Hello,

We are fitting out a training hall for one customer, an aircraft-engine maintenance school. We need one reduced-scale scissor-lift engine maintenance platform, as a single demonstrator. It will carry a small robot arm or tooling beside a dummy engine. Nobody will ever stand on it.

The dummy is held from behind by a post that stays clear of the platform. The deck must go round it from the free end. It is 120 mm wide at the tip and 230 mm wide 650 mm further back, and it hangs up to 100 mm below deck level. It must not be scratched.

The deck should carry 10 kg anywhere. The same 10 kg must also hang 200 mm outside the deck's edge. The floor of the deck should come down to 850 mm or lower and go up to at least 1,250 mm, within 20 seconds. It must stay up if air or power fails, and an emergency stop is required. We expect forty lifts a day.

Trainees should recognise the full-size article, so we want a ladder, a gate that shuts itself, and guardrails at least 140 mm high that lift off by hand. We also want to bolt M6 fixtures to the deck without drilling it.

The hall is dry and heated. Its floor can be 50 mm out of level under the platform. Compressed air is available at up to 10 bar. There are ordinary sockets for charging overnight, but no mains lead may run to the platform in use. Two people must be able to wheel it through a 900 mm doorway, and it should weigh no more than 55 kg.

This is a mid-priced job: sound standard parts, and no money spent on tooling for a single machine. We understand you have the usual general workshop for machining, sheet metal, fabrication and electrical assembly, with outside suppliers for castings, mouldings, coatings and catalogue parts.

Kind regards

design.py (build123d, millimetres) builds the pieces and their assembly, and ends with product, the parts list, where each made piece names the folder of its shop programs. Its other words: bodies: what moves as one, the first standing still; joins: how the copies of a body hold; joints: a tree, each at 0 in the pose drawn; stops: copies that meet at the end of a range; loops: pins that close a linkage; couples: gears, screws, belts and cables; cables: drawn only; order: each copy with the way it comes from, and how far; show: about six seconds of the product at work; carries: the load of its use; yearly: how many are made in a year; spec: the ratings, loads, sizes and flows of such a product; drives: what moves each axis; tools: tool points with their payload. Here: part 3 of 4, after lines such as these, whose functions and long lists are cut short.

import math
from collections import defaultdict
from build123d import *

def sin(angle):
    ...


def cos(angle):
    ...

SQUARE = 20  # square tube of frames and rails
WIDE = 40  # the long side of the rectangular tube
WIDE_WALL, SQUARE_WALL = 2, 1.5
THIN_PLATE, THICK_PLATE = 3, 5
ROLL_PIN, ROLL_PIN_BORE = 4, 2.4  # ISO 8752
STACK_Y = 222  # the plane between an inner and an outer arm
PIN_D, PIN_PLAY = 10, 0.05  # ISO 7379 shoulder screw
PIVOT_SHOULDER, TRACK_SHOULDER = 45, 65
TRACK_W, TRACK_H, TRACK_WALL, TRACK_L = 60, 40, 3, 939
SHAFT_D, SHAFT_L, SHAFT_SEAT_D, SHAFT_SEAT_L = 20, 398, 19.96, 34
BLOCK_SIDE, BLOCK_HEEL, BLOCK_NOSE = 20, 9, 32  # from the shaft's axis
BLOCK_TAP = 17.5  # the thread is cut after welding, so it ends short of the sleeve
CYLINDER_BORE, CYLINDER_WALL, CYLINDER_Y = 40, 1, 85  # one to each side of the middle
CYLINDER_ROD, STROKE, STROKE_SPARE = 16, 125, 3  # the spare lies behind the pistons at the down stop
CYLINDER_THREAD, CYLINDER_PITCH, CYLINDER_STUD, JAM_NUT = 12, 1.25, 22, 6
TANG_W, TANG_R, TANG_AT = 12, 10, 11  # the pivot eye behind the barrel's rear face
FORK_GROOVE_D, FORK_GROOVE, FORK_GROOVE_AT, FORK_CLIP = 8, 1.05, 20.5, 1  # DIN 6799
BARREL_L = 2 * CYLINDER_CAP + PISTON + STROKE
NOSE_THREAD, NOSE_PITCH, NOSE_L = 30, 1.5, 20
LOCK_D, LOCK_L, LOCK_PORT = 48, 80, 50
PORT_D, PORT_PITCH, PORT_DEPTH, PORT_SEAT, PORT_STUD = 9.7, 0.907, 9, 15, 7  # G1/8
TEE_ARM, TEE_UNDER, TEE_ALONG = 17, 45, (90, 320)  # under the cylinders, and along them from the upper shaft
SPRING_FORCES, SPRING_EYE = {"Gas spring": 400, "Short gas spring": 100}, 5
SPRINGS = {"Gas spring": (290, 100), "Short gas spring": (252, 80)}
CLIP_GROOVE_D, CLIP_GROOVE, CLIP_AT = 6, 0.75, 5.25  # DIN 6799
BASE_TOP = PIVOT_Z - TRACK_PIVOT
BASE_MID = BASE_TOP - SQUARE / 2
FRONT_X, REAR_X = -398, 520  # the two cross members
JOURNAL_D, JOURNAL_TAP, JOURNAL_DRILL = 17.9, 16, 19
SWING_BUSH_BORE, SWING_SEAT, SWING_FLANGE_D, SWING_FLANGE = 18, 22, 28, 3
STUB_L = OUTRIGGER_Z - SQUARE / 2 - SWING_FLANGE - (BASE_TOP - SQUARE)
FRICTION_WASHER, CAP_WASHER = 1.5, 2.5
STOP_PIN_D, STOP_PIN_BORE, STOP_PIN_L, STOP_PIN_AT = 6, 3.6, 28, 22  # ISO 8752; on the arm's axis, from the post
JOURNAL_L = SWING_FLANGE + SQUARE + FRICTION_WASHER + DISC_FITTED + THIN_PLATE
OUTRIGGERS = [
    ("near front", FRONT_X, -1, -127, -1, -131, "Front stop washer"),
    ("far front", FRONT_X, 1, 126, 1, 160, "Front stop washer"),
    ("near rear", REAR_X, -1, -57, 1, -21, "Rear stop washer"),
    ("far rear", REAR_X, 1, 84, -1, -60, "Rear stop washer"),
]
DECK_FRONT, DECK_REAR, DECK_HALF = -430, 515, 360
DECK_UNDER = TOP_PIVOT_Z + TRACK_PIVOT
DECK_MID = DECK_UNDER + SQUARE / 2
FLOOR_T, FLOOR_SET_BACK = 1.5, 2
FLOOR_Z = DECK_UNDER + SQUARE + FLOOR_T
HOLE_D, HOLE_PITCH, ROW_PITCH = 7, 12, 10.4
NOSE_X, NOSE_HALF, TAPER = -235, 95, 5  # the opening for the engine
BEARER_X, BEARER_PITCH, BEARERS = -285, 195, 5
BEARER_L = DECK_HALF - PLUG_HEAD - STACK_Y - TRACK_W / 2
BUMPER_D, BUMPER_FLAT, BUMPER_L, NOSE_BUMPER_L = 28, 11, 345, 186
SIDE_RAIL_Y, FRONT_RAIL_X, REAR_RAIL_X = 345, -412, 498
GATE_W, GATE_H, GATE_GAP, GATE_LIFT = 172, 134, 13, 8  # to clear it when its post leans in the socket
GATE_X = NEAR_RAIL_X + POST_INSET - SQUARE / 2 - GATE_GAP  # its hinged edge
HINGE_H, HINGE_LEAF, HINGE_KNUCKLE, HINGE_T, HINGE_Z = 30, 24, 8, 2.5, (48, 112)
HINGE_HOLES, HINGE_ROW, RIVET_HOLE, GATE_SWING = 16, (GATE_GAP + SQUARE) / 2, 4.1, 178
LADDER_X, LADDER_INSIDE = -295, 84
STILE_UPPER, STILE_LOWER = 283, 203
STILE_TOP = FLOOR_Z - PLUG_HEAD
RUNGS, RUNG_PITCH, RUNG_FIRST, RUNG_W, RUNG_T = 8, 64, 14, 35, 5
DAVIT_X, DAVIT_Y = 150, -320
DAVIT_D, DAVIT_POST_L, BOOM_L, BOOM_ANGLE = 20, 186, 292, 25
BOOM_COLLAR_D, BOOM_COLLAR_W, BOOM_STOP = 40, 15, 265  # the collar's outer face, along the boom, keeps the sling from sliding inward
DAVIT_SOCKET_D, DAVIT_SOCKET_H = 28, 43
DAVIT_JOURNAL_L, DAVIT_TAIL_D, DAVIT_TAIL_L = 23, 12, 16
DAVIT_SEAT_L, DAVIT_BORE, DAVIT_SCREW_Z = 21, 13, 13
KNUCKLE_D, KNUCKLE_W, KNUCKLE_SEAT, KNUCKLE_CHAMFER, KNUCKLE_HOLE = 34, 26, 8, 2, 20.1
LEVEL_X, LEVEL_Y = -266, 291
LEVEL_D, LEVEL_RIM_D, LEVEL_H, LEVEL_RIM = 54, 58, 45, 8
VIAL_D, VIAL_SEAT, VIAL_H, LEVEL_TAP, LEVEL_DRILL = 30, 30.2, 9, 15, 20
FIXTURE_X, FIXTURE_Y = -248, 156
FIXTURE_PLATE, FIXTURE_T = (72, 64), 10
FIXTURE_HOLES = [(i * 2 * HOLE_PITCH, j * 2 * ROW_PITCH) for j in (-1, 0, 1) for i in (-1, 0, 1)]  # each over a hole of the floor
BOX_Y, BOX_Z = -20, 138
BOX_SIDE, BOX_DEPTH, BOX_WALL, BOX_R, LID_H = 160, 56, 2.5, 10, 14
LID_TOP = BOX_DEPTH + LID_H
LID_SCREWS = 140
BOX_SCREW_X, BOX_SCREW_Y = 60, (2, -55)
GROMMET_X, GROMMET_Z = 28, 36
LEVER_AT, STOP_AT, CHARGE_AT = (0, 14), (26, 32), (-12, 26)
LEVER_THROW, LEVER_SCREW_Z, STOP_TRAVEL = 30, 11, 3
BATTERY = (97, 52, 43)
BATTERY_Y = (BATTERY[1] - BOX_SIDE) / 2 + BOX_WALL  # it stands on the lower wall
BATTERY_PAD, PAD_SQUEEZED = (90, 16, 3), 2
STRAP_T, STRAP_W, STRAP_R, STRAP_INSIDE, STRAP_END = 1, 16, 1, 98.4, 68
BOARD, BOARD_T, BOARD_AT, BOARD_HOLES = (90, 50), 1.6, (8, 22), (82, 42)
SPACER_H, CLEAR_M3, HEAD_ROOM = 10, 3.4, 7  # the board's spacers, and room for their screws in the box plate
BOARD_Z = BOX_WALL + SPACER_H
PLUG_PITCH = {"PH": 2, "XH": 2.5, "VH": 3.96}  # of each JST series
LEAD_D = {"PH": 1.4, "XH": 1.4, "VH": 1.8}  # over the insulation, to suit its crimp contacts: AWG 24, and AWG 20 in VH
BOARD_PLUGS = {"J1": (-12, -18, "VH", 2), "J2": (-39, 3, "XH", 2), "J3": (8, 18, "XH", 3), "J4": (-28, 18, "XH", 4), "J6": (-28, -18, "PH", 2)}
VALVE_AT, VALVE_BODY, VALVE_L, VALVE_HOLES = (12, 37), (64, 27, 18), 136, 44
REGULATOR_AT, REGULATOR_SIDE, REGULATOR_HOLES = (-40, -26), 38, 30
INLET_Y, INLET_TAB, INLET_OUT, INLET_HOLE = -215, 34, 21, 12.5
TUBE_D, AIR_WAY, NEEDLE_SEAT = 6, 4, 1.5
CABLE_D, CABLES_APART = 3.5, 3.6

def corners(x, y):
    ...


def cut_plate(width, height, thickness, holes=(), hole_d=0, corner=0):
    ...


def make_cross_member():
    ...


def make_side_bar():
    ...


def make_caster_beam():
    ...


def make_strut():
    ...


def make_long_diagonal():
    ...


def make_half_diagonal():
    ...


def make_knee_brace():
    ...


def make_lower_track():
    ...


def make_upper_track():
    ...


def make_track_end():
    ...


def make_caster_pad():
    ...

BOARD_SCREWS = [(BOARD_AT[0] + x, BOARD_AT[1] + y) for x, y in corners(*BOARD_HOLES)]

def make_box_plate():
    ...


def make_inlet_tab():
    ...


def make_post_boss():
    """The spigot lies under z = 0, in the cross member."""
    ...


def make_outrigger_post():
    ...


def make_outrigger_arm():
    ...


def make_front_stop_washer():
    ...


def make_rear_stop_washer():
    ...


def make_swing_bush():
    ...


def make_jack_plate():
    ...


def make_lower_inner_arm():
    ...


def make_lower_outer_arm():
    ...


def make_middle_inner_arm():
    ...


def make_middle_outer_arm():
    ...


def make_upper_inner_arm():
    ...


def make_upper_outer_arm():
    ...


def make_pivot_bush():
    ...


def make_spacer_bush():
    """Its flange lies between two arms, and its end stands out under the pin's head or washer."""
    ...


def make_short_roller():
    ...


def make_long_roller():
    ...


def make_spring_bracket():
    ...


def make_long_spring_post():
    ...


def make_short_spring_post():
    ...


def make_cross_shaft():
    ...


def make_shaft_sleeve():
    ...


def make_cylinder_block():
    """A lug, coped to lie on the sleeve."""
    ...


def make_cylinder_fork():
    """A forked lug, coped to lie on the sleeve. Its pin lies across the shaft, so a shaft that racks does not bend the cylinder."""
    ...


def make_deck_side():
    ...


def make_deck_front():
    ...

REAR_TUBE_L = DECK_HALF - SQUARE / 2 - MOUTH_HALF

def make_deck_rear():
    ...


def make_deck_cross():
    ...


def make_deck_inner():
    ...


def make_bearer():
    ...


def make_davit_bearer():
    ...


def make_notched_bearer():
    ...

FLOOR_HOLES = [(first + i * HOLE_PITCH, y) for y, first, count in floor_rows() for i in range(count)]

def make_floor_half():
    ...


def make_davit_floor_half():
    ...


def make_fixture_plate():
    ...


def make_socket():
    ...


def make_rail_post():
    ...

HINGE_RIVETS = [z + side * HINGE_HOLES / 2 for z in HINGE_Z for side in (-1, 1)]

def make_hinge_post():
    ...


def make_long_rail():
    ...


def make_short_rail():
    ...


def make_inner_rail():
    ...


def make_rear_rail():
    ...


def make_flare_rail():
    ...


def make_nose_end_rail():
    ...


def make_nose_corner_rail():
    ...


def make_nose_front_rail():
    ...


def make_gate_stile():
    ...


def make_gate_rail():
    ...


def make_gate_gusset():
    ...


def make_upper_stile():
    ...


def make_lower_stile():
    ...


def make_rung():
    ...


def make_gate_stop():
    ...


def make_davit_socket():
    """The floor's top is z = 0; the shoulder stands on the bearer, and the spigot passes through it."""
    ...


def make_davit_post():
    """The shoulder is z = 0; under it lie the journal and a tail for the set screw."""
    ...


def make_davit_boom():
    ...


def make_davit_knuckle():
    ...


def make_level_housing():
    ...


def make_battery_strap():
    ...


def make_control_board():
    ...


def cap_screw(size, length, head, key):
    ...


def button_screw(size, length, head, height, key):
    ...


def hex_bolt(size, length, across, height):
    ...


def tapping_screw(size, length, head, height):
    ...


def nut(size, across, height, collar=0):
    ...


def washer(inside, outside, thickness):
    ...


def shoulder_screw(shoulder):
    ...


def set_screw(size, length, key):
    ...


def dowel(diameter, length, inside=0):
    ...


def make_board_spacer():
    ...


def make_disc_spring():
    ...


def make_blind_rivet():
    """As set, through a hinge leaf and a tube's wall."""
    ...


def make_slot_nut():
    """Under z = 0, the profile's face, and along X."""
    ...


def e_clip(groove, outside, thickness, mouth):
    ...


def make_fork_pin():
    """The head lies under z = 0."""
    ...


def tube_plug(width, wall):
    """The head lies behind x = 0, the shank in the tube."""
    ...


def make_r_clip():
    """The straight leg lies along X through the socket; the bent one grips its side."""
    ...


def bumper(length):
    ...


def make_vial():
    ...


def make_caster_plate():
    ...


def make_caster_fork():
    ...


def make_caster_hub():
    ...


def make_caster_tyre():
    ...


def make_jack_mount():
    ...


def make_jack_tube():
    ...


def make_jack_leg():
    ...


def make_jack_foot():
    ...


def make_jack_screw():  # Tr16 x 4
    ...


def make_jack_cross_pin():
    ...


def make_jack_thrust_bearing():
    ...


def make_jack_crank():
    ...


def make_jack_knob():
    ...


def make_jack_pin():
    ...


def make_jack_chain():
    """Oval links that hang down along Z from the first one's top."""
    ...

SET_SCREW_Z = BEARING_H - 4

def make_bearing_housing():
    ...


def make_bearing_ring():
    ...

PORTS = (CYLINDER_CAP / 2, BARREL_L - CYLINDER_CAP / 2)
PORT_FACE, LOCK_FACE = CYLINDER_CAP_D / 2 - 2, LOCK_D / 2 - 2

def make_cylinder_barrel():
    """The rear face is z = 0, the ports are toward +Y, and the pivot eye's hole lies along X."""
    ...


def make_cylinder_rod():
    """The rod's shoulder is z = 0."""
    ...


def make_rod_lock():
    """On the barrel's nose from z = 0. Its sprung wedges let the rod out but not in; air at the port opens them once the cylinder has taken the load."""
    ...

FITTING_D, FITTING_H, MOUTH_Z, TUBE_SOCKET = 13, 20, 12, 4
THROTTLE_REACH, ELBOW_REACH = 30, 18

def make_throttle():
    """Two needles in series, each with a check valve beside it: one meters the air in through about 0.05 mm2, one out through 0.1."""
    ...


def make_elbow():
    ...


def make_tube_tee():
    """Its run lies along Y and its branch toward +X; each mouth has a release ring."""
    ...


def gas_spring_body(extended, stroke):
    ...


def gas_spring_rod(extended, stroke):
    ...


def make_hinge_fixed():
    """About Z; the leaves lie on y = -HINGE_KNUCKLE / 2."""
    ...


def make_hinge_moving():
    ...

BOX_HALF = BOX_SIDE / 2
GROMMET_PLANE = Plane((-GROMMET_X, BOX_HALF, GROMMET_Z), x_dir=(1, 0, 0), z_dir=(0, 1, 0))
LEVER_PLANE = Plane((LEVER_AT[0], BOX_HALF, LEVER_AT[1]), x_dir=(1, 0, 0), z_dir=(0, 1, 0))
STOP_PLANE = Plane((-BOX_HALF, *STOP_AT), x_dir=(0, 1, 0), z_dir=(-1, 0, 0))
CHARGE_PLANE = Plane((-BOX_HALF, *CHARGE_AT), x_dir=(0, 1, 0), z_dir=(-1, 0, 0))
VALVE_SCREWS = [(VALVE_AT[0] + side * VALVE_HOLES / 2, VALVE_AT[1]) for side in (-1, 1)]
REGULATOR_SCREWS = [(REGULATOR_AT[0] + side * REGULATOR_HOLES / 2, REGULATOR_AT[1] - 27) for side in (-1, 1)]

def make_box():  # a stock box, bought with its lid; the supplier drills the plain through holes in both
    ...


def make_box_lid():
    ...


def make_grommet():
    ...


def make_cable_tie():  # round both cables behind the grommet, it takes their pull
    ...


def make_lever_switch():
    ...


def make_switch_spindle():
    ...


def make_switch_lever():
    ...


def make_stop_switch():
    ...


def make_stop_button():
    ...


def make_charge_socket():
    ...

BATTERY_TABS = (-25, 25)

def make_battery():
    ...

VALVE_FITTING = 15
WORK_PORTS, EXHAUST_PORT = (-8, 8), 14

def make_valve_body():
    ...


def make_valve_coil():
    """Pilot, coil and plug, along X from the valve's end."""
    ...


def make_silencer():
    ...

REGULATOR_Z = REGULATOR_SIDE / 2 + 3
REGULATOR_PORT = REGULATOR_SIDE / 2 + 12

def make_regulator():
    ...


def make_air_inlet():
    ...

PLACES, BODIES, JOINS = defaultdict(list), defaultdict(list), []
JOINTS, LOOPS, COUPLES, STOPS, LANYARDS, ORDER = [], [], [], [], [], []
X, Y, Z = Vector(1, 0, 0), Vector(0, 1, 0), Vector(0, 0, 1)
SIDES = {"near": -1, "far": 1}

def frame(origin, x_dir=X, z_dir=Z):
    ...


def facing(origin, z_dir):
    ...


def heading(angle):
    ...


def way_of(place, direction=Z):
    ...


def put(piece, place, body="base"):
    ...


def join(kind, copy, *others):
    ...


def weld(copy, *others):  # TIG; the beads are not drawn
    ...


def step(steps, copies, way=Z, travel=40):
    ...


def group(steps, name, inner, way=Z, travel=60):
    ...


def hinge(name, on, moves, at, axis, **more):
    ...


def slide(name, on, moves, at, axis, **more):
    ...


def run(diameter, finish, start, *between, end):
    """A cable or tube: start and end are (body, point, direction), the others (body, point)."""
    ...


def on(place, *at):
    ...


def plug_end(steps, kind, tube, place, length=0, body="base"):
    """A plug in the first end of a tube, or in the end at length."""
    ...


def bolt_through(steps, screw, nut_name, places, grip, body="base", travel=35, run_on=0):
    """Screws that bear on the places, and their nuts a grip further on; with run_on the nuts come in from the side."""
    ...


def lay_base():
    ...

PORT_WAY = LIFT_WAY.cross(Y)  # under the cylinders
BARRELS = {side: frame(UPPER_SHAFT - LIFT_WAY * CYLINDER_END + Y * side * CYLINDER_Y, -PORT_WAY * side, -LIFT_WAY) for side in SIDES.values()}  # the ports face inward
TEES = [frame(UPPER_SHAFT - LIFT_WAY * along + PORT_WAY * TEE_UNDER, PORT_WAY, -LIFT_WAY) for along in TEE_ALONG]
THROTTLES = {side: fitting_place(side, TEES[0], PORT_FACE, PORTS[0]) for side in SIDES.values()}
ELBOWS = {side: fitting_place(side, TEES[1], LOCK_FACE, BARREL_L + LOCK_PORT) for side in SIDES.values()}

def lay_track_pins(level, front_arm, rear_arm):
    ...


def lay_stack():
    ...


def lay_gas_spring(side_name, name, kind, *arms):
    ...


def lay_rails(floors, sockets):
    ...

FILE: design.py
def lay_gate(steps, post):
    y, low, parts = -SIDE_RAIL_Y, FLOOR_Z + GATE_LIFT, []
    stiles = [put("Gate stile", frame((x, y, low), Z, Y), "gate") for x in (GATE_X - SQUARE / 2, GATE_X - GATE_W + SQUARE / 2)]
    bars = [weld(put("Gate rail", frame((GATE_X - GATE_W + SQUARE, y, z)), "gate"), *stiles) for z in (low + SQUARE / 2, low + GATE_H - SQUARE / 2)]
    step(parts, stiles[0])
    step(parts, bars, -X)
    step(parts, stiles[1], -X)
    for bar, z, up, face in ((bars[0], low + SQUARE, 1, y - SQUARE / 2), (bars[1], low + GATE_H - SQUARE, -1, y - SQUARE / 2 + THIN_PLATE)):
        step(parts, weld(put("Gate gusset", frame((GATE_X - SQUARE, face, z), -X, Y * up), "gate"), bar, stiles[0]), -Y)
    axis = Vector(GATE_X + GATE_GAP / 2, y + SQUARE / 2 + HINGE_KNUCKLE / 2, FLOOR_Z)
    stop = weld(put("Gate stop", frame((GATE_X, y - SQUARE / 2 + 1 + RUNG_T / 2, FLOOR_Z + sum(HINGE_Z) / 2), X, Y), "deck"), post)
    step(steps, stop, -X)
    inside = axis - Y * HINGE_KNUCKLE / 2
    for z in HINGE_Z:
        step(parts, put("Slot nut", frame(inside - X * HINGE_ROW + Z * z, Z, Y), "gate"), Z, GATE_H)
        step(steps, leaves := [put("Hinge fixed leaf", Pos(axis + Z * z), "deck"), put("Hinge moving leaf", Pos(axis + Z * z), "gate")], Y)
    step(steps, [put("Blind rivet", facing(inside + Vector(HINGE_ROW, HINGE_T, z), Y), "deck") for z in HINGE_RIVETS], Y, 15)
    group(steps, "gate", parts, -Y)
    step(steps, [put("Hinge screw", facing(inside + Vector(-HINGE_ROW, HINGE_T, z), Y), "gate") for z in HINGE_RIVETS], Y, 15)
    # The hinges' springs swing the gate back and keep it on its stop; it opens inward only.
    hinge("gate", "deck", "gate", axis + Z * HINGE_Z[0], -Z, range=[0, GATE_SWING], holds_by=leaves)
    STOPS.append({"joint": "gate", "at": 0, "between": [stiles[0], stop]})


def lay_ladder(steps, side_tube):
    y, stiles, plugs, parts = -DECK_HALF - WIDE / 2, [], [], []
    for side in (-1, 1):
        place = frame((LADDER_X + side * (LADDER_INSIDE + SQUARE) / 2, y, STILE_TOP), -Z, X)
        upper = weld(put("Upper stile", place, "deck"), side_tube)
        stiles.append((upper, weld(put("Lower stile", place * Pos(STILE_UPPER, 0, 0), "deck"), upper)))
        plug_end(plugs, "Wide plug", upper, place, 0, "deck")
    rungs = []
    for k in range(RUNGS):
        down = RUNG_FIRST + k * RUNG_PITCH
        rungs.append(weld(put("Rung", Pos(LADDER_X - LADDER_INSIDE / 2, y, STILE_TOP - down), "deck"), *[pair[down > STILE_UPPER] for pair in stiles]))
    step(parts, stiles[0][0])
    step(parts, stiles[0][1], -Z)
    step(parts, rungs, X)
    step(parts, stiles[1][0], X)
    step(parts, stiles[1][1], X)
    group(steps, "ladder", parts, -Y)
    return plugs


def lay_deck():
    steps, plugs, floors, sockets, inner_tubes = [], [], {}, [], {}
    side_y, front_x, rear_x = DECK_HALF - SQUARE / 2, DECK_FRONT + SQUARE / 2, DECK_REAR - SQUARE / 2
    front = put("Deck front", frame((front_x, side_y, DECK_MID), -Y), "deck")
    step(steps, front)
    side_tubes = {side: weld(put("Deck side", frame((front_x, side * side_y, DECK_MID), X, -Z * side), "deck"), front) for side in SIDES.values()}
    step(steps, side_tubes.values())
    cross = weld(put("Deck cross", frame((NOSE_X - SQUARE / 2, SQUARE - DECK_HALF, DECK_MID), Y), "deck"), *side_tubes.values())
    step(steps, cross)
    for side, side_tube in side_tubes.items():
        place = frame((rear_x, side * side_y, DECK_MID), -Y * side, -Z * side)
        rear = weld(put("Deck rear", place, "deck"), side_tube)
        step(steps, rear)
        plug_end(plugs, "Square plug", rear, place, REAR_TUBE_L, "deck")
        inner_tubes[side] = weld(put("Deck inner", frame((NOSE_X, side * (NOSE_HALF + SQUARE / 2 / cos(TAPER)), DECK_MID), heading(side * TAPER), Z * side), "deck"), cross, rear)
        step(steps, inner_tubes[side])
        start = DECK_FRONT + THIN_PLATE
        channel = weld(put("Upper track", frame((start, side * STACK_Y, DECK_UNDER), X, -Z), "deck"), front, cross, rear)
        step(steps, channel, -Z)
        for x, out in ((start, -X), (start + TRACK_L, X)):
            step(steps, weld(put("Track end", frame((x, side * STACK_Y, DECK_UNDER - TRACK_H / 2), Y, out), "deck"), channel), out)
        bearers = []
        for k in range(BEARERS):
            x = BEARER_X + k * BEARER_PITCH
            place = frame((x, side * (STACK_Y + TRACK_W / 2), DECK_UNDER - WIDE / 2), Y * side, X * side)
            bearers.append(weld(put("Notched bearer" if k == 3 else "Bearer", place, "deck"), channel, side_tube))
            plug_end(plugs, "Wide plug", bearers[-1], place, BEARER_L, "deck")
        step(steps, bearers, -Z, 50)
        sheet = ("Floor half", frame((0, 0, FLOOR_Z - FLOOR_T))) if side > 0 else ("Davit floor half", frame((0, 0, FLOOR_Z), X, -Z))
        floors[side > 0] = weld(put(*sheet, "deck"), side_tube, inner_tubes[side], front, rear, cross)  # stitched, and to both sides of the tube under each socket
    bearer = put("Davit bearer", frame((DAVIT_X, SQUARE - DECK_HALF, DECK_MID), Y), "deck")
    step(steps, weld(bearer, side_tubes[-1], inner_tubes[-1]))
    davit = Vector(DAVIT_X, DAVIT_Y, FLOOR_Z)
    step(steps, socket := weld(put("Davit socket", Pos(davit), "deck"), bearer))  # all round, at both walls
    for floor in floors.values():
        step(steps, floor, Z, 60)
    rails = lay_rails(floors, sockets)
    step(steps, sockets)
    plugs += lay_ladder(steps, side_tubes[-1])
    steps += plugs
    step(steps, join("press", put("Swing bush", facing(davit + Z * DAVIT_SOCKET_H, -Z), "deck"), socket))
    step(steps, join("glue", put("Nose bumper", frame((NOSE_X, NOSE_BUMPER_L / 2, DECK_MID), -Y), "deck"), cross), X)
    for side in SIDES.values():
        way = heading(side * TAPER)
        for k in range(2):
            start = Vector(NOSE_X, side * NOSE_HALF, DECK_MID) + way * (BUMPER_D + 2 + k * (BUMPER_L + 3))
            step(steps, join("glue", put("Side bumper", frame(start, way, -Z * side), "deck"), inner_tubes[side]), -Y * side)
    level = Vector(*min(FLOOR_HOLES, key=lambda at: math.dist(at, (LEVEL_X, LEVEL_Y))), FLOOR_Z)
    step(steps, housing := put("Level housing", Pos(level), "deck"))
    step(steps, join("glue", put("Vial", Pos(level + Z * (LEVEL_H - VIAL_H)), "deck"), housing))
    step(steps, put("Washer M6", facing(level - Z * FLOOR_T, -Z), "deck"), -Z, 25)
    step(steps, put("Level screw", facing(level - Z * (FLOOR_T + 1.6), -Z), "deck"), -Z, 25)
    fixture = Vector(*min(FLOOR_HOLES, key=lambda at: math.dist(at, (FIXTURE_X, FIXTURE_Y))), FLOOR_Z)
    step(steps, put("Fixture plate", Pos(fixture), "deck"))
    under = [facing(fixture + Vector(x, y, -FLOOR_T), -Z) for x, y in corners(4 * HOLE_PITCH, 4 * ROW_PITCH)]
    step(steps, [put("Washer M6", seat, "deck") for seat in under], -Z, 25)
    step(steps, [put("Plate screw", seat * Pos(0, 0, 1.6), "deck") for seat in under], -Z, 25)
    group(ORDER, "deck", steps)
    lay_track_pins(6, "Upper outer arm", "Upper inner arm")
    ORDER.extend(rails)
    lay_davit(davit)


def lay_davit(foot):
    seat = foot + Z * (DAVIT_SOCKET_H + SWING_FLANGE)
    steps, centre = [], seat + Z * (DAVIT_POST_L + KNUCKLE_SEAT)
    way = Vector(-cos(BOOM_ANGLE), 0, sin(BOOM_ANGLE))
    knuckle = put("Davit knuckle", frame(centre, -X, Y), "davit")
    step(steps, knuckle)
    step(steps, post := weld(put("Davit post", Pos(seat), "davit"), knuckle), -Z)
    step(steps, boom := weld(put("Davit boom", facing(centre + way * KNUCKLE_SEAT, way), "davit"), knuckle), way)
    step(steps, join("clamp", put("Boom collar", facing(centre + way * (KNUCKLE_SEAT + BOOM_STOP - BOOM_COLLAR_W), way), "davit"), boom), way, 50)
    group(ORDER, "davit", steps)
    step(ORDER, screw := put("Davit screw", facing(foot + Vector(0, DAVIT_TAIL_D / 2 + 10, DAVIT_SCREW_Z), Y), "deck"), Y, 15)
    hinge("davit", "deck", "davit", seat - Z * SQUARE / 2, Z, lifts_off=True, holds_by=[screw, post])


BOX = frame((FRONT_X - WIDE / 2 - THIN_PLATE, BOX_Y, BOX_Z), -Y, -X)
INLET = frame((FRONT_X - WIDE / 2 - INLET_OUT, INLET_Y, BASE_MID), -X, -Y)

def lay_controls():
    steps = []
    box = put("Box", BOX)
    step(steps, box)
    step(steps, join("snap", put("Grommet", BOX * GROMMET_PLANE.location), box), Z, 10)
    lever, stop, charge = (BOX * plane.location for plane in (LEVER_PLANE, STOP_PLANE, CHARGE_PLANE))
    inside = Pos(0, 0, -BOX_WALL) * Rot(180, 0, 0)
    step(steps, switch := [put("Lever switch", lever), put("Switch spindle", lever, "control lever")], -Z, 20)
    # Its spring returns the lever to off, so the lift runs only while it is held.
    hinge("control lever", "base", "control lever", lever.position, Z, range=[-LEVER_THROW, LEVER_THROW], holds_by=switch)
    step(steps, put("Panel nut", lever), Z, 15)
    step(steps, put("Switch lever", lever, "control lever"), Z, 10)
    screw = lever * Pos(-8, 0, LEVER_SCREW_Z) * Rot(0, -90, 0)
    step(steps, put("Lever screw", screw, "control lever"), way_of(screw), 8)
    step(steps, switch := [put("Stop switch", stop), put("Stop button", stop, "stop button")], Y, 30)
    slide("stop button", "base", "stop button", stop.position, -Y, range=[0, STOP_TRAVEL], holds_by=switch)
    step(steps, put("Stop nut", stop * inside), -Y, 30)
    step(steps, put("Charge socket", charge), Y, 15)
    step(steps, put("Socket nut", charge * inside), -Y, 15)
    for at in BOARD_SCREWS:
        step(steps, put("Board screw", BOX * Pos(*at, 0) * Rot(180, 0, 0)), X, 10)
        step(steps, put("Board spacer", BOX * Pos(*at, BOX_WALL)), -X, 60)
    group(ORDER, "box", steps, -X)
    step(ORDER, put("Battery", BOX * Pos(0, BATTERY_Y, BOX_WALL)), -X, 60)
    steps, place = [], BOX * Pos(0, BOX_SCREW_Y[1], BOX_WALL)
    step(steps, strap := put("Battery strap", place))
    step(steps, join("glue", put("Battery pad", place * Pos(0, 0, BATTERY[2] + PAD_SQUEEZED - BATTERY_PAD[2])), strap), X, 50)
    group(ORDER, "strap", steps, -X)
    for y, under, screw in zip(BOX_SCREW_Y, (0, STRAP_T), ("Box screw", "Strap screw")):
        bolt_through(ORDER, screw, "Locknut M4", [BOX * Pos(side * BOX_SCREW_X, y, BOX_WALL + under) for side in (-1, 1)], under + BOX_WALL + THIN_PLATE, travel=70)
    step(ORDER, put("Control board", BOX * Pos(*BOARD_AT, BOARD_Z)), -X, 60)
    step(ORDER, [put("Board screw", BOX * Pos(*at, BOARD_Z + BOARD_T)) for at in BOARD_SCREWS], -X, 60)
    steps = []
    step(steps, put("Box lid", BOX))
    valve = BOX * Pos(*VALVE_AT, LID_TOP)
    length, height, depth = VALVE_BODY
    parts, silencers = [put("Valve body", valve)], []
    for side in (-1, 1):
        parts.append(put("Valve coil", valve * Pos(side * length / 2, 0, depth / 2) * Rot(0, 90 - 90 * side, 0)))
        silencers.append(put("Silencer", valve * Pos(side * EXHAUST_PORT, -height / 2, depth / 2) * Rot(90, 0, 0)))
    step(steps, parts, -X)
    step(steps, silencers, -Z, 8)
    bolt_through(steps, "Valve screw", "Locknut M4", [BOX * Pos(*at, LID_TOP + depth) for at in VALVE_SCREWS], depth + BOX_WALL)
    step(steps, put("Regulator", BOX * Pos(*REGULATOR_AT, LID_TOP)), -X)
    bolt_through(steps, "Box screw", "Locknut M4", [BOX * Pos(*at, LID_TOP + 2) for at in REGULATOR_SCREWS], 2 + BOX_WALL)
    ORDER.append({"put": [put("Cable tie", BOX * GROMMET_PLANE.location)], "in_place": "tied"})
    group(ORDER, "lid", steps, -X)
    step(ORDER, [put("Lid screw", BOX * Pos(*at, BOX_DEPTH + 4)) for at in corners(LID_SCREWS, LID_SCREWS)], -X, 35)
    step(ORDER, put("Air inlet", INLET), -Y, 25)
    step(ORDER, put("Panel nut", INLET * Rot(180, 0, 0)), Y, 25)


BODIES["base"] = []
lay_base()
lay_stack()
lay_deck()
lay_controls()
for stack_side in SIDES:
    lay_gas_spring(stack_side, "front spring", "Gas spring", "Middle inner arm", "Middle outer arm")
    lay_gas_spring(stack_side, "rear spring", "Short gas spring", "Upper outer arm", "Upper inner arm")


def copies(piece, shape):
    return [place * shape for place in PLACES[piece]]


def thread(male, diameter, pitch, start, end):
    return {"male": male, "d": diameter, "pitch": pitch, "from": list(start), "to": list(end)}


def made(name, material, finish, **more):
    return {"folder": name, "material": material, "finish": finish, **more}


def bought(name, finish, material, grams, **more):
    return {"bought": name, "finish": finish, "material": material, "grams": grams, **more}


def plug(size):
    return bought(f"tube plug {size}", "black plastic", "HDPE", 2)


def port_thread(z, face):
    return thread(False, PORT_D, PORT_PITCH, (0, face, z), (0, face - PORT_DEPTH, z))


def shoulder(length, grams):
    return bought(f"shoulder screw ISO 7379 10 x {length}, M8", "stainless steel", "stainless steel 420", grams, threads=[thread(True, 8, 1.25, (0, 0, -length), (0, 0, -length - 13))])


def box_run(diameter, finish, start, start_way, *between, end, end_way):
    """A run given in the control box's coordinates."""
    return run(diameter, finish, ("base", on(BOX, *start), way_of(BOX, start_way)), *[("base", on(BOX, *at)) for at in between], end=("base", on(BOX, *end), way_of(BOX, end_way)))


def pad(socket, pin):
    x, y, series, _ = BOARD_PLUGS[socket]
    return BOARD_AT[0] + x + (pin - 1) * PLUG_PITCH[series], BOARD_AT[1] + y, BOARD_Z + BOARD_T


def lead(colour, socket, pin, *between, end, end_way):
    _, _, series, _ = BOARD_PLUGS[socket]
    return box_run(LEAD_D[series], f"{colour} plastic", pad(socket, pin), Z, *between, end=end, end_way=end_way)


def work_port(k):
    return "base", on(BOX, VALVE_AT[0] + WORK_PORTS[k], VALVE_AT[1] + VALVE_BODY[1] / 2 + VALVE_FITTING, LID_TOP + VALVE_BODY[2] / 2), Z


def coil_plug(side):
    return VALVE_AT[0] + side * (VALVE_BODY[0] / 2 + 20), VALVE_AT[1] + 27, LID_TOP + VALVE_BODY[2] / 2


def regulator_port(side):
    return REGULATOR_AT[0] + side * REGULATOR_PORT, REGULATOR_AT[1], LID_TOP + REGULATOR_Z


def tee_inlet(tee):
    return "barrel", on(tee, TEE_ARM - TUBE_SOCKET, 0, 0), -PORT_WAY


def branch_tubes(tee, fittings, reach):
    """From the tee to the fitting on each cylinder."""
    mouths = {side: place * Pos(reach - TUBE_SOCKET / 2, 0, MOUTH_Z) for side, place in fittings.items()}
    return [run(TUBE_D, WHITE, ("barrel", on(tee, 0, side * (TEE_ARM - TUBE_SOCKET), 0), Y * side), end=("barrel", mouth.position, way_of(mouth, -X))) for side, mouth in mouths.items()]


WHITE, LOOP_Z = "white plastic", BASE_TOP + TUBE_D
AIR_TUBES = [
    run(TUBE_D, WHITE, ("base", on(BOX, *regulator_port(-1)), Y), ("base", (-513, 78, 145)), ("base", (-519, 52, 205)), ("base", (-521, -10, 226)), ("base", (-514, -70, 220)),
        ("base", (-495, -107, 198)), ("base", (-470, -124, 176)), ("base", (-445, -156, 167)), end=("base", on(INLET, 0, 0, -16), -Y)),
    box_run(TUBE_D, WHITE, regulator_port(1), X, end=(VALVE_AT[0], VALVE_AT[1] - VALVE_BODY[1] / 2 - VALVE_FITTING, LID_TOP + VALVE_BODY[2] / 2), end_way=Y),
    run(TUBE_D, WHITE, work_port(1), ("base", (-487, -47, 252)), ("base", (-432, -72, 278)), ("base", (-382, -116, 250)), ("base", (-348, -146, 203)), ("base", (-300, -140, LOOP_Z)),
        ("base", (-200, -132, LOOP_Z)), ("base", (-75, -132, LOOP_Z)), ("base", (-48, -157, LOOP_Z)), ("base", (-75, -182, LOOP_Z)), ("base", (-200, -182, LOOP_Z)), ("base", (-268, -182, 186)),
        ("base", (-290, -180, 225)), ("near lower outer arm", (-260, -176, 316)), ("near middle inner arm", (-232, -168, 418)), ("barrel", (-216, -122, 466)), ("barrel", (-203, -42, 456)), end=tee_inlet(TEES[0])),
    run(TUBE_D, WHITE, work_port(0), ("base", (-485, -33, 254)), ("base", (-422, -60, 280)), ("base", (-340, -88, 243)), ("base", (-245, -112, 213)), ("base", (-110, -100, 186)),
        ("base", (40, -130, LOOP_Z)), ("base", (150, -140, LOOP_Z)), ("base", (185, -105, LOOP_Z)), ("base", (150, -70, LOOP_Z)), ("base", (30, -64, 184)), ("base", (-12, -68, 215)),
        ("near lower inner arm", (-10, -72, 285)), ("barrel", (0, -36, 340)), end=tee_inlet(TEES[1])),
    *branch_tubes(TEES[0], THROTTLES, THROTTLE_REACH),
    *branch_tubes(TEES[1], ELBOWS, ELBOW_REACH),
]
BATTERY_TOP = BATTERY_Y + BATTERY[1] / 2 + 5
STOP_BACK, LEVER_BACK, CHARGE_BACK = BOX_WALL + 24 - BOX_HALF, BOX_HALF - BOX_WALL - 16, 13 - BOX_HALF
WIRES = [
    lead("red", "J1", 1, (-12, -1, 40), end=(BATTERY_TABS[0], BATTERY_TOP, 33), end_way=-Y),
    lead("black", "J1", 2, (8, -1, 40), end=(BATTERY_TABS[1], BATTERY_TOP, 33), end_way=-Y),
    lead("red", "J2", 1, (-36, 23, 25), end=(STOP_BACK, STOP_AT[0] - 3, STOP_AT[1] - 3), end_way=-X),
    lead("red", "J2", 2, (-34, 28, 31), end=(STOP_BACK, STOP_AT[0] + 3, STOP_AT[1] + 3), end_way=-X),
    *[lead(colour, "J3", k + 1, (10 + 4 * k, 44, 24 + 2 * k), end=(LEVER_AT[0] - 6 + 6 * k, LEVER_BACK, LEVER_AT[1] + 4), end_way=Y) for k, colour in enumerate(("blue", "red", "yellow"))],
    *[lead(colour, "J6", k + 1, (-32, -3, 23 + 4 * k), end=(CHARGE_BACK, CHARGE_AT[0], CHARGE_AT[1] - 1.5 + 3 * k), end_way=-X) for k, colour in enumerate(("red", "black"))],
]


def through_grommet(side):
    return [(side * CABLES_APART / 2 - GROMMET_X, BOX_HALF + y, GROMMET_Z) for y in (-15, -8, 4, 10)]


COIL_CABLES = [
    box_run(CABLE_D, "black rubber", pad("J4", 1.5), Z, (-26, 47, 31), *through_grommet(-1), (-36, 106, 58), end=coil_plug(-1), end_way=-Y),
    box_run(CABLE_D, "black rubber", pad("J4", 3.5), Z, (-21, 47, 31), *through_grommet(1), (-6, 103, 48), (42, 96, 60), end=coil_plug(1), end_way=-Y),
]

ALLOY, STEEL = "aluminium 6061-T6", "mild steel S235"
JACK = "top-wind swivel jack 8.9 kN with lead screw Tr16 x 4, pipe mount and foot"
CASTER = "swivel caster 65 mm, 40 kg"
BEARING = "flange bearing unit UCFL204"
CYLINDER = f"round air cylinder {CYLINDER_BORE} x {STROKE} with extended rod, 10 bar, M12 x 1.25 rod end, rear pivot eye {PIN_D} x {TANG_W}"
LOCK = "one-way safety rod lock for a 16 mm rod, spring-applied, self-locking, holds 2500 N, opens with 4 to 10 bar and only when unloaded, M30 x 1.5"
GAS_SPRINGS = {kind: f"gas spring 8/18, {SPRING_FORCES[kind]} N, {extended} extended, stroke {stroke}, 8 mm eyes" for kind, (extended, stroke) in SPRINGS.items()}
HINGE = "self-closing hinge 30 x 48 with its spring in the knuckle, 0.15 N m shut, 0.35 N m open, four 4.2 mm holes"
VALVE = "5/3 exhaust-centre solenoid valve 12 V 2.5 W, 10 bar, with manual overrides and 6 mm fittings"
SWITCH = "spring-centred rotary switch (on)-off-(on) 12 V 3 A, M12 x 1"
STOP = "latching emergency stop switch 16 mm, 12 V 3 A"
STUD = thread(True, CYLINDER_THREAD, CYLINDER_PITCH, (0, 0, 0), (0, 0, -CYLINDER_STUD))
PORT = thread(True, PORT_D, PORT_PITCH, (0, 0, 0), (0, 0, -PORT_STUD))
PISTON_AREA = len(BARRELS) * math.pi * CYLINDER_BORE ** 2 / 4
PAYLOAD = 10


def all_jacks(turns):
    return {f"{name} crank": 360 * turns for name, *_ in OUTRIGGERS}


def all_outriggers(angle):
    return {f"{name} swing": angle * side * math.copysign(1, x) for name, x, side, *_ in OUTRIGGERS}


if __name__ == "__main__":
    assembly = Compound(children=[
        *copies("Cross member", make_cross_member()),  # Cross member
        *copies("Side bar", make_side_bar()),  # Side bar
        *copies("Caster beam", make_caster_beam()),  # Caster beam
        *copies("Strut", make_strut()),  # Strut
        *copies("Long diagonal", make_long_diagonal()),  # Long diagonal
        *copies("Half diagonal", make_half_diagonal()),  # Half diagonal
        *copies("Knee brace", make_knee_brace()),  # Knee brace
        *copies("Lower track", make_lower_track()),  # Lower track
        *copies("Upper track", make_upper_track()),  # Upper track
        *copies("Track end", make_track_end()),  # Track end
        *copies("Caster pad", make_caster_pad()),  # Caster pad
        *copies("Box plate", make_box_plate()),  # Box plate
        *copies("Inlet tab", make_inlet_tab()),  # Inlet tab
        *copies("Post boss", make_post_boss()),  # Post boss
        *copies("Outrigger post", make_outrigger_post()),  # Outrigger post
        *copies("Outrigger arm", make_outrigger_arm()),  # Outrigger arm
        *copies("Jack plate", make_jack_plate()),  # Jack plate
        *copies("Front stop washer", make_front_stop_washer()),  # Front stop washer
        *copies("Rear stop washer", make_rear_stop_washer()),  # Rear stop washer
        *copies("Lower inner arm", make_lower_inner_arm()),  # Lower inner arm
        *copies("Lower outer arm", make_lower_outer_arm()),  # Lower outer arm
        *copies("Middle inner arm", make_middle_inner_arm()),  # Middle inner arm
        *copies("Middle outer arm", make_middle_outer_arm()),  # Middle outer arm
        *copies("Upper inner arm", make_upper_inner_arm()),  # Upper inner arm
        *copies("Upper outer arm", make_upper_outer_arm()),  # Upper outer arm
        *copies("Spring bracket", make_spring_bracket()),  # Spring bracket
        *copies("Deck side", make_deck_side()),  # Deck side
        *copies("Deck front", make_deck_front()),  # Deck front
        *copies("Deck rear", make_deck_rear()),  # Deck rear
        *copies("Deck cross", make_deck_cross()),  # Deck cross
        *copies("Deck inner", make_deck_inner()),  # Deck inner
        *copies("Bearer", make_bearer()),  # Bearer
        *copies("Davit bearer", make_davit_bearer()),  # Davit bearer
        *copies("Notched bearer", make_notched_bearer()),  # Notched bearer
        *copies("Socket", make_socket()),  # Socket
        *copies("Rail post", make_rail_post()),  # Rail post
        *copies("Hinge post", make_hinge_post()),  # Hinge post
        *copies("Gate stop", make_gate_stop()),  # Gate stop
        *copies("Long rail", make_long_rail()),  # Long rail
        *copies("Short rail", make_short_rail()),  # Short rail
        *copies("Inner rail", make_inner_rail()),  # Inner rail
        *copies("Rear rail", make_rear_rail()),  # Rear rail
        *copies("Flare rail", make_flare_rail()),  # Flare rail
        *copies("Nose end rail", make_nose_end_rail()),  # Nose end rail
        *copies("Nose corner rail", make_nose_corner_rail()),  # Nose corner rail
        *copies("Nose front rail", make_nose_front_rail()),  # Nose front rail
        *copies("Gate gusset", make_gate_gusset()),  # Gate gusset
        *copies("Upper stile", make_upper_stile()),  # Upper stile
        *copies("Lower stile", make_lower_stile()),  # Lower stile
        *copies("Rung", make_rung()),  # Rung
        *copies("Davit socket", make_davit_socket()),  # Davit socket
        *copies("Davit post", make_davit_post()),  # Davit post
        *copies("Davit boom", make_davit_boom()),  # Davit boom
        *copies("Davit knuckle", make_davit_knuckle()),  # Davit knuckle
        *copies("Fixture plate", make_fixture_plate()),  # Fixture plate
        *copies("Gate stile", make_gate_stile()),  # Gate stile
        *copies("Gate rail", make_gate_rail()),  # Gate rail
        *copies("Floor half", make_floor_half()),  # Floor half
        *copies("Davit floor half", make_davit_floor_half()),  # Davit floor half
        *copies("Battery strap", make_battery_strap()),  # Battery strap
        *copies("Swing bush", make_swing_bush()),  # Swing bush
        *copies("Short roller", make_short_roller()),  # Short roller
        *copies("Long roller", make_long_roller()),  # Long roller
        *copies("Level housing", make_level_housing()),  # Level housing
        *copies("Pivot bush", make_pivot_bush()),  # Pivot bush
        *copies("Spacer bush", make_spacer_bush()),  # Spacer bush
        *copies("Long spring post", make_long_spring_post()),  # Long spring post
        *copies("Short spring post", make_short_spring_post()),  # Short spring post
        *copies("Cross shaft", make_cross_shaft()),  # Cross shaft
        *copies("Shaft sleeve", make_shaft_sleeve()),  # Shaft sleeve
        *copies("Cylinder block", make_cylinder_block()),  # Cylinder block
        *copies("Cylinder fork", make_cylinder_fork()),  # Cylinder fork
        *copies("Control board", make_control_board()),  # Control board
        *copies("Square plug", tube_plug(SQUARE, SQUARE_WALL)),  # Square plug
        *copies("Wide plug", tube_plug(WIDE, WIDE_WALL)),  # Wide plug
        *copies("R clip", make_r_clip()),  # R clip
        *copies("Boom collar", e_clip(DAVIT_D, BOOM_COLLAR_D, BOOM_COLLAR_W, 2)),  # Boom collar
        *copies("Side bumper", bumper(BUMPER_L)),  # Side bumper
        *copies("Nose bumper", bumper(NOSE_BUMPER_L)),  # Nose bumper
        *copies("Vial", make_vial()),  # Vial
        *copies("Hinge fixed leaf", make_hinge_fixed()),  # Hinge fixed leaf
        *copies("Hinge moving leaf", make_hinge_moving()),  # Hinge moving leaf
        *copies("Blind rivet", make_blind_rivet()),  # Blind rivet
        *copies("Slot nut", make_slot_nut()),  # Slot nut
        *copies("Caster plate", make_caster_plate()),  # Caster plate
        *copies("Caster fork", make_caster_fork()),  # Caster fork
        *copies("Caster hub", make_caster_hub()),  # Caster hub
        *copies("Caster tyre", make_caster_tyre()),  # Caster tyre
        *copies("Jack mount", make_jack_mount()),  # Jack mount
        *copies("Jack tube", make_jack_tube()),  # Jack tube
        *copies("Jack thrust bearing", make_jack_thrust_bearing()),  # Jack thrust bearing
        *copies("Jack chain", make_jack_chain()),  # Jack chain
        *copies("Jack pin", make_jack_pin()),  # Jack pin
        *copies("Jack leg", make_jack_leg()),  # Jack leg
        *copies("Jack foot", make_jack_foot()),  # Jack foot
        *copies("Jack screw", make_jack_screw()),  # Jack screw
        *copies("Jack crank", make_jack_crank()),  # Jack crank
        *copies("Jack cross pin", make_jack_cross_pin()),  # Jack cross pin
        *copies("Jack knob", make_jack_knob()),  # Jack knob
        *copies("Bearing housing", make_bearing_housing()),  # Bearing housing
        *copies("Bearing ring", make_bearing_ring()),  # Bearing ring
        *copies("Cylinder barrel", make_cylinder_barrel()),  # Cylinder barrel
        *copies("Cylinder rod", make_cylinder_rod()),  # Cylinder rod
        *copies("Rod lock", make_rod_lock()),  # Rod lock
        *copies("Throttle", make_throttle()),  # Throttle
        *copies("Elbow", make_elbow()),  # Elbow
        *copies("Tube tee", make_tube_tee()),  # Tube tee
        *copies("Gas spring body", gas_spring_body(*SPRINGS["Gas spring"])),  # Gas spring body
        *copies("Gas spring rod", gas_spring_rod(*SPRINGS["Gas spring"])),  # Gas spring rod
        *copies("Short gas spring body", gas_spring_body(*SPRINGS["Short gas spring"])),  # Short gas spring body
        *copies("Short gas spring rod", gas_spring_rod(*SPRINGS["Short gas spring"])),  # Short gas spring rod
        *copies("Box", make_box()),  # Box
        *copies("Box lid", make_box_lid()),  # Box lid
        *copies("Grommet", make_grommet()),  # Grommet
        *copies("Cable tie", make_cable_tie()),  # Cable tie
        *copies("Lever switch", make_lever_switch()),  # Lever switch
        *copies("Switch spindle", make_switch_spindle()),  # Switch spindle
        *copies("Switch lever", make_switch_lever()),  # Switch lever
        *copies("Stop switch", make_stop_switch()),  # Stop switch
        *copies("Stop button", make_stop_button()),  # Stop button
        *copies("Charge socket", make_charge_socket()),  # Charge socket
        *copies("Battery", make_battery()),  # Battery
        *copies("Battery pad", cut_plate(*BATTERY_PAD)),  # Battery pad
        *copies("Valve body", make_valve_body()),  # Valve body
        *copies("Valve coil", make_valve_coil()),  # Valve coil
        *copies("Silencer", make_silencer()),  # Silencer
        *copies("Regulator", make_regulator()),  # Regulator
        *copies("Air inlet", make_air_inlet()),  # Air inlet
        *copies("Pivot pin", shoulder_screw(PIVOT_SHOULDER)),  # Pivot pin
        *copies("Track pin", shoulder_screw(TRACK_SHOULDER)),  # Track pin
        *copies("Fork pin", make_fork_pin()),  # Fork pin
        *copies("Cap washer", washer(8.4, 32, CAP_WASHER)),  # Cap washer
        *copies("Friction washer", washer(18.2, 36, FRICTION_WASHER)),  # Friction washer
        *copies("Disc spring", make_disc_spring()),  # Disc spring
        *copies("Stop pin", dowel(STOP_PIN_D, STOP_PIN_L, STOP_PIN_BORE)),  # Stop pin
        *copies("Roll pin", dowel(ROLL_PIN, WIDE, ROLL_PIN_BORE)),  # Roll pin
        *copies("Board spacer", make_board_spacer()),  # Board spacer
        *copies("Washer M6", washer(6.4, 12, 1.6)),  # Washer M6
        *copies("Washer M8", washer(8.4, 16, 1.6)),  # Washer M8
        *copies("E clip", e_clip(CLIP_GROOVE_D, 12.3, 0.7, 5.2)),  # E clip
        *copies("Fork clip", e_clip(FORK_GROOVE_D, 16, FORK_CLIP, 6.5)),  # Fork clip
        *copies("Locknut M4", nut(4, 7, 3.2, 5)),  # Locknut M4
        *copies("Locknut M6", nut(6, 10, 5.2, 7)),  # Locknut M6
        *copies("Locknut M8", nut(8, 13, 6.8, 9.2)),  # Locknut M8
        *copies("Locknut M10", nut(10, 16, 8.4, 11.4)),  # Locknut M10
        *copies("Jam nut", nut(CYLINDER_THREAD, 18, JAM_NUT)),  # Jam nut
        *copies("Stop nut", nut(16, 24, 8)),  # Stop nut
        *copies("Socket nut", nut(8, 13, 4)),  # Socket nut
        *copies("Panel nut", nut(12, 18, 6)),  # Panel nut
        *copies("Caster bolt", hex_bolt(6, 16, 10, 4)),  # Caster bolt
        *copies("Jack bolt", hex_bolt(8, 20, 13, 5.3)),  # Jack bolt
        *copies("Sleeve bolt", hex_bolt(6, 35, 10, 4)),  # Sleeve bolt
        *copies("Bearing bolt", cap_screw(10, 30, 16, 8)),  # Bearing bolt
        *copies("Bearing set screw", set_screw(6, 6, 3)),  # Bearing set screw
        *copies("Lever screw", set_screw(3, 6, 1.5)),  # Lever screw
        *copies("Outrigger screw", button_screw(8, 16, 14, 4.4, 5)),  # Outrigger screw
        *copies("Level screw", button_screw(6, 16, 10.5, 3.3, 4)),  # Level screw
        *copies("Plate screw", button_screw(6, 12, 10.5, 3.3, 4)),  # Plate screw
        *copies("Davit screw", cap_screw(5, 10, 8.5, 4)),  # Davit screw
        *copies("Hinge screw", button_screw(4, 8, 7.6, 2.2, 2.5)),  # Hinge screw
        *copies("Strap screw", button_screw(4, 14, 7.6, 2.2, 2.5)),  # Strap screw
        *copies("Box screw", button_screw(4, 12, 7.6, 2.2, 2.5)),  # Box screw
        *copies("Valve screw", button_screw(4, 30, 7.6, 2.2, 2.5)),  # Valve screw
        *copies("Board screw", button_screw(3, 6, 5.7, 1.65, 2)),  # Board screw
        *copies("Lid screw", tapping_screw(3.5, 16, 6.6, 2.9)),  # Lid screw
    ])

product = {
    "name": "Scissor lift platform",
    "yearly": 1,
    "pieces": {
        "Cross member": made("cross_member", ALLOY, "aluminium"),
        "Side bar": made("side_bar", ALLOY, "aluminium"),
        "Caster beam": made("caster_beam", ALLOY, "aluminium"),
        "Strut": made("strut", ALLOY, "aluminium"),
        "Long diagonal": made("long_diagonal", ALLOY, "aluminium"),
        "Half diagonal": made("half_diagonal", ALLOY, "aluminium"),
        "Knee brace": made("knee_brace", ALLOY, "aluminium"),
        "Lower track": made("lower_track", ALLOY, "aluminium"),
        "Upper track": made("upper_track", ALLOY, "aluminium"),
        "Track end": made("track_end", ALLOY, "aluminium"),
        "Caster pad": made("caster_pad", ALLOY, "aluminium"),
        "Box plate": made("box_plate", ALLOY, "aluminium"),
        "Inlet tab": made("inlet_tab", ALLOY, "aluminium"),
        "Post boss": made("post_boss", ALLOY, "aluminium"),
        "Outrigger post": made("outrigger_post", "aluminium 7075-T6", "aluminium", threads=[thread(False, 8, 1.25, (0, 0, STUB_L + JOURNAL_L), (0, 0, STUB_L + JOURNAL_L - JOURNAL_TAP))]),
        "Outrigger arm": made("outrigger_arm", ALLOY, "aluminium"),
        "Jack plate": made("jack_plate", ALLOY, "aluminium"),
        "Front stop washer": made("front_stop_washer", "stainless steel 304", "stainless steel"),
        "Rear stop washer": made("rear_stop_washer", "stainless steel 304", "stainless steel"),
        "Lower inner arm": made("lower_inner_arm", ALLOY, "aluminium"),
        "Lower outer arm": made("lower_outer_arm", ALLOY, "aluminium"),
        "Middle inner arm": made("middle_inner_arm", ALLOY, "aluminium"),
        "Middle outer arm": made("middle_outer_arm", ALLOY, "aluminium"),
        "Upper inner arm": made("upper_inner_arm", ALLOY, "aluminium"),
        "Upper outer arm": made("upper_outer_arm", ALLOY, "aluminium"),
        "Spring bracket": made("spring_bracket", ALLOY, "aluminium"),
        "Deck side": made("deck_side", ALLOY, "aluminium"),
        "Deck front": made("deck_front", ALLOY, "aluminium"),
        "Deck rear": made("deck_rear", ALLOY, "aluminium"),
        "Deck cross": made("deck_cross", ALLOY, "aluminium"),
        "Deck inner": made("deck_inner", ALLOY, "aluminium"),
        "Bearer": made("bearer", ALLOY, "aluminium"),
        "Davit bearer": made("davit_bearer", ALLOY, "aluminium"),
        "Notched bearer": made("notched_bearer", ALLOY, "aluminium"),
        "Socket": made("socket", ALLOY, "aluminium"),
        "Rail post": made("rail_post", ALLOY, "aluminium"),
        "Hinge post": made("hinge_post", ALLOY, "aluminium"),
        "Gate stop": made("gate_stop", ALLOY, "aluminium"),
        "Long rail": made("long_rail", ALLOY, "aluminium"),
        "Short rail": made("short_rail", ALLOY, "aluminium"),
        "Inner rail": made("inner_rail", ALLOY, "aluminium"),
        "Rear rail": made("rear_rail", ALLOY, "aluminium"),
        "Flare rail": made("flare_rail", ALLOY, "aluminium"),
        "Nose end rail": made("nose_end_rail", ALLOY, "aluminium"),
        "Nose corner rail": made("nose_corner_rail", ALLOY, "aluminium"),
        "Nose front rail": made("nose_front_rail", ALLOY, "aluminium"),
        "Gate gusset": made("gate_gusset", ALLOY, "aluminium"),
        "Upper stile": made("upper_stile", ALLOY, "aluminium"),
        "Lower stile": made("lower_stile", ALLOY, "aluminium"),
        "Rung": made("rung", ALLOY, "aluminium"),
        "Davit socket": made("davit_socket", ALLOY, "aluminium"),
        "Davit post": made("davit_post", ALLOY, "aluminium"),
        "Davit boom": made("davit_boom", ALLOY, "aluminium"),
        "Davit knuckle": made("davit_knuckle", ALLOY, "aluminium"),
        "Fixture plate": made("fixture_plate", ALLOY, "aluminium", threads=[thread(False, 6, 1, (x, y, 0), (x, y, FIXTURE_T)) for x, y in FIXTURE_HOLES]),
        "Gate stile": made("gate_stile", "aluminium 6063-T6", "aluminium"),
        "Gate rail": made("gate_rail", "aluminium 6063-T6", "aluminium"),
        "Floor half": made("floor_half", "aluminium 5052-H32", "aluminium"),
        "Davit floor half": made("davit_floor_half", "aluminium 5052-H32", "aluminium"),
        "Battery strap": made("battery_strap", "aluminium 5052-H32", "aluminium"),
        "Swing bush": made("swing_bush", "phosphor bronze", "bronze"),
        "Short roller": made("short_roller", "acetal (POM)", "light grey plastic"),
        "Long roller": made("long_roller", "acetal (POM)", "light grey plastic"),
        "Level housing": made("level_housing", "acrylic", "white plastic"),
        "Pivot bush": made("pivot_bush", "phosphor bronze", "bronze"),
        "Spacer bush": made("spacer_bush", "phosphor bronze", "bronze"),
        "Long spring post": made("long_spring_post", "stainless steel 420", "stainless steel"),
        "Short spring post": made("short_spring_post", "stainless steel 420", "stainless steel"),
        "Cross shaft": made("cross_shaft", "aluminium 7075-T6", "aluminium"),
        "Shaft sleeve": made("shaft_sleeve", ALLOY, "aluminium"),
        "Cylinder block": made("cylinder_block", ALLOY, "aluminium", threads=[thread(False, CYLINDER_THREAD, CYLINDER_PITCH, (BLOCK_NOSE, 0, 0), (BLOCK_NOSE - BLOCK_TAP, 0, 0))]),
        "Cylinder fork": made("cylinder_fork", ALLOY, "aluminium"),
        "Control board": made("control_board", "FR4", "green plastic"),
        "Square plug": plug("20 x 20 x 1.5"),
        "Wide plug": plug("40 x 20 x 2"),
        "R clip": bought("R-clip 3 x 48", "zinc steel", "spring steel", 5),
        "Boom collar": bought("one-piece clamp collar 20 x 40 x 15 with its screw", "aluminium", ALLOY, 38),
        "Side bumper": bought("self-adhesive foam bumper 28 x 345", "black foam", "foam", 15),
        "Nose bumper": bought("self-adhesive foam bumper 28 x 186", "black foam", "foam", 8),
        "Vial": bought("bull's-eye level vial 30 x 10", "white plastic", "acrylic", 7),
        "Hinge fixed leaf": bought(HINGE, "stainless steel", "stainless steel 304", 19),
        "Hinge moving leaf": bought(HINGE, "stainless steel", "stainless steel 304", 15),
        "Blind rivet": bought("blind rivet ISO 15977 4 x 8", "aluminium", "aluminium 5052-H32", 0.5, set=True),
        "Slot nut": bought("slot 6 nut bar, 2 x M4", "zinc steel", STEEL, 6, threads=[thread(False, 4, 0.7, (side * HINGE_HOLES / 2, 0, -0.4), (side * HINGE_HOLES / 2, 0, -4.6)) for side in (-1, 1)]),
        "Caster plate": bought(CASTER, "zinc steel", STEEL, 90),
        "Caster fork": bought(CASTER, "zinc steel", STEEL, 85),
        "Caster hub": bought(CASTER, "grey plastic", "PP", 22),
        "Caster tyre": bought(CASTER, "black rubber", "rubber", 33),
        "Jack mount": bought(JACK, "black paint", STEEL, 260),
        "Jack tube": bought(JACK, "black paint", STEEL, 980),
        "Jack thrust bearing": bought(JACK, "steel", "bearing steel 100Cr6", 20),
        "Jack chain": bought(JACK, "zinc steel", STEEL, 12),
        "Jack pin": bought(JACK, "zinc steel", STEEL, 45),
        "Jack leg": bought(JACK, "zinc steel", STEEL, 850),
        "Jack foot": bought(JACK, "zinc steel", STEEL, 270),
        "Jack screw": bought(JACK, "steel", "steel C45", 400),
        "Jack crank": bought(JACK, "zinc steel", STEEL, 120),
        "Jack cross pin": bought(JACK, "zinc steel", STEEL, 10),
        "Jack knob": bought(JACK, "black plastic", "PP", 25),
        "Bearing housing": bought(BEARING, "#17282a paint", "cast iron", 380),
        "Bearing ring": bought(BEARING, "steel", "bearing steel 100Cr6", 90, threads=[thread(False, 6, 1, (0, 15, SET_SCREW_Z), (0, SHAFT_D / 2, SET_SCREW_Z))]),
        "Cylinder barrel": bought(CYLINDER, "stainless steel", "stainless steel 304", 380,
                                  threads=[thread(True, NOSE_THREAD, NOSE_PITCH, (0, 0, BARREL_L), (0, 0, BARREL_L + NOSE_L)), *[port_thread(z, PORT_FACE) for z in PORTS]]),

        "Cylinder rod": bought(CYLINDER, "chrome", "stainless steel 420", 720, threads=[STUD]),
        "Rod lock": bought(LOCK, "aluminium", ALLOY, 480, threads=[thread(False, NOSE_THREAD, NOSE_PITCH, (0, 0, 0), (0, 0, NOSE_L + 2)), port_thread(LOCK_PORT, LOCK_FACE)]),
        "Throttle": bought("dual speed controller, meter-in and meter-out, G1/8 for 6 mm tube, 10 bar", "black plastic", "brass CW617N", 35, threads=[PORT]),
        "Elbow": bought("swivel elbow G1/8 for 6 mm tube, 10 bar", "black plastic", "brass CW617N", 12, threads=[PORT]),
        "Tube tee": bought("push-in tee for 6 mm tube, 10 bar", "black plastic", "PBT-GF30", 7),
        "Gas spring body": bought(GAS_SPRINGS["Gas spring"], "black paint", STEEL, 100),
        "Gas spring rod": bought(GAS_SPRINGS["Gas spring"], "chrome", "steel C45", 68),
        "Short gas spring body": bought(GAS_SPRINGS["Short gas spring"], "black paint", STEEL, 90),
        "Short gas spring rod": bought(GAS_SPRINGS["Short gas spring"], "chrome", "steel C45", 62),
        "Box": bought("junction box 160 x 160 x 70, lower part", "white plastic", "ABS", 175),
        "Box lid": bought("lid of a 160 x 160 junction box", "white plastic", "ABS", 90),
        "Grommet": bought("membrane grommet for a 22 mm hole", "black rubber", "rubber", 3),
        "Cable tie": bought("cable tie 2.5 x 100, trimmed", "black plastic", "PA6", 0.2, flexible=True),
        "Lever switch": bought(SWITCH, "steel", "PA6", 18, threads=[thread(True, 12, 1, (0, 0, -BOX_WALL), (0, 0, 7))]),
        "Switch spindle": bought(SWITCH, "steel", "brass C360", 6),
        "Switch lever": bought("lever knob for a 6 mm spindle", "black plastic", "PA6-GF30", 5, threads=[thread(False, 3, 0.5, (-9, 0, LEVER_SCREW_Z), (-3, 0, LEVER_SCREW_Z))]),
        "Stop switch": bought(STOP, "black plastic", "PA6", 16, threads=[thread(True, 16, 1, (0, 0, 0), (0, 0, -14))]),
        "Stop button": bought(STOP, "#b3202a plastic", "PA6", 6),
        "Charge socket": {"bought": "JACK 5.5x2.1"},
        "Battery": bought("sealed lead battery 12 V 1.2 Ah, 97 x 43 x 52", "black plastic", "ABS", 570),
        "Battery pad": bought("self-adhesive foam strip 90 x 16 x 3", "black foam", "foam", 1),
        "Valve body": bought(VALVE, "aluminium", ALLOY, 110, threads=[thread(False, 9.7, 0.907, (x, -13.5, 9), (x, -6.5, 9)) for x in (-EXHAUST_PORT, EXHAUST_PORT)]),
        "Valve coil": bought(VALVE, "black plastic", "PA6-GF30", 50),
        "Silencer": bought("sintered silencer G1/8", "brass", "brass CW617N", 8, threads=[thread(True, 9.7, 0.907, (0, 0, 0), (0, 0, -5))]),
        "Regulator": bought("air regulator 0.5 to 10 bar with gauge, bracket and 6 mm fittings", "aluminium", "aluminium A380", 190),
        "Air inlet": bought("bulkhead air coupling M12 x 1 for 6 mm tube, 10 bar", "nickel", "brass CW617N", 25, threads=[thread(True, 12, 1, (0, 0, 0), (0, 0, -16))]),
        "Pivot pin": shoulder(PIVOT_SHOULDER, 40),
        "Track pin": shoulder(TRACK_SHOULDER, 52),
        "Fork pin": bought("grooved clevis pin 10 x 25 for DIN 71752 forks", "zinc steel", STEEL, 17),
        "Cap washer": bought("large washer 8.4 x 32 x 2.5", "zinc steel", STEEL, 15),
        "Friction washer": bought("bronze thrust washer 18 x 36 x 1.5", "bronze", "phosphor bronze", 10),
        "Disc spring": bought("disc spring DIN 2093 C 35.5 x 18.3 x 0.9, 2.05 high", "zinc steel", "spring steel", 5),
        "Stop pin": bought("slotted roll pin ISO 8752 6 x 28, stainless", "stainless steel", "stainless steel 420", 3.8),
        "Roll pin": bought("slotted roll pin ISO 8752 4 x 40, stainless", "stainless steel", "stainless steel 420", 2.5),
        "Board spacer": bought("hexagon spacer M3 x 10, tapped through", "nickel", "brass C360", 1.6, threads=[thread(False, 3, 0.5, (0, 0, 0), (0, 0, SPACER_H))]),
        "Washer M6": {"bought": "ISO7089 M6"},
        "Washer M8": {"bought": "ISO7089 M8"},
        "E clip": {"bought": "DIN6799 6"},
        "Fork clip": {"bought": "DIN6799 8"},
        "Locknut M4": {"bought": "ISO10511 M4"},
        "Locknut M6": {"bought": "ISO7040 M6"},
        "Locknut M8": {"bought": "ISO7040 M8"},
        "Locknut M10": {"bought": "ISO7040 M10"},
        "Jam nut": {"bought": "ISO4035 M12x1.25"},
        "Stop nut": {"bought": "ISO4035 M16x1"},
        "Socket nut": {"bought": "ISO4035 M8x1"},
        "Panel nut": {"bought": "ISO4035 M12x1"},
        "Caster bolt": {"bought": "ISO4017 M6x16"},
        "Jack bolt": {"bought": "ISO4017 M8x20"},
        "Sleeve bolt": {"bought": "ISO4017 M6x35"},
        "Bearing bolt": {"bought": "ISO4762 M10x30"},
        "Bearing set screw": {"bought": "ISO4026 M6x6"},
        "Lever screw": {"bought": "ISO4026 M3x6"},
        "Outrigger screw": {"bought": "ISO7380 M8x16"},
        "Level screw": {"bought": "ISO7380 M6x16"},
        "Plate screw": {"bought": "ISO7380 M6x12"},
        "Davit screw": {"bought": "ISO4762 M5x10"},
        "Hinge screw": {"bought": "ISO7380 M4x8"},
        "Strap screw": {"bought": "ISO7380 M4x14"},
        "Box screw": {"bought": "ISO7380 M4x12"},
        "Valve screw": {"bought": "ISO7380 M4x30"},
        "Board screw": {"bought": "ISO7380 M3x6"},
        "Lid screw": {"bought": "TAPPING 3.5x16"},
    },
    "bodies": dict(BODIES),
    "joins": JOINS,
    "joints": JOINTS,
    "loops": LOOPS,
    "couples": COUPLES,
    "stops": STOPS,
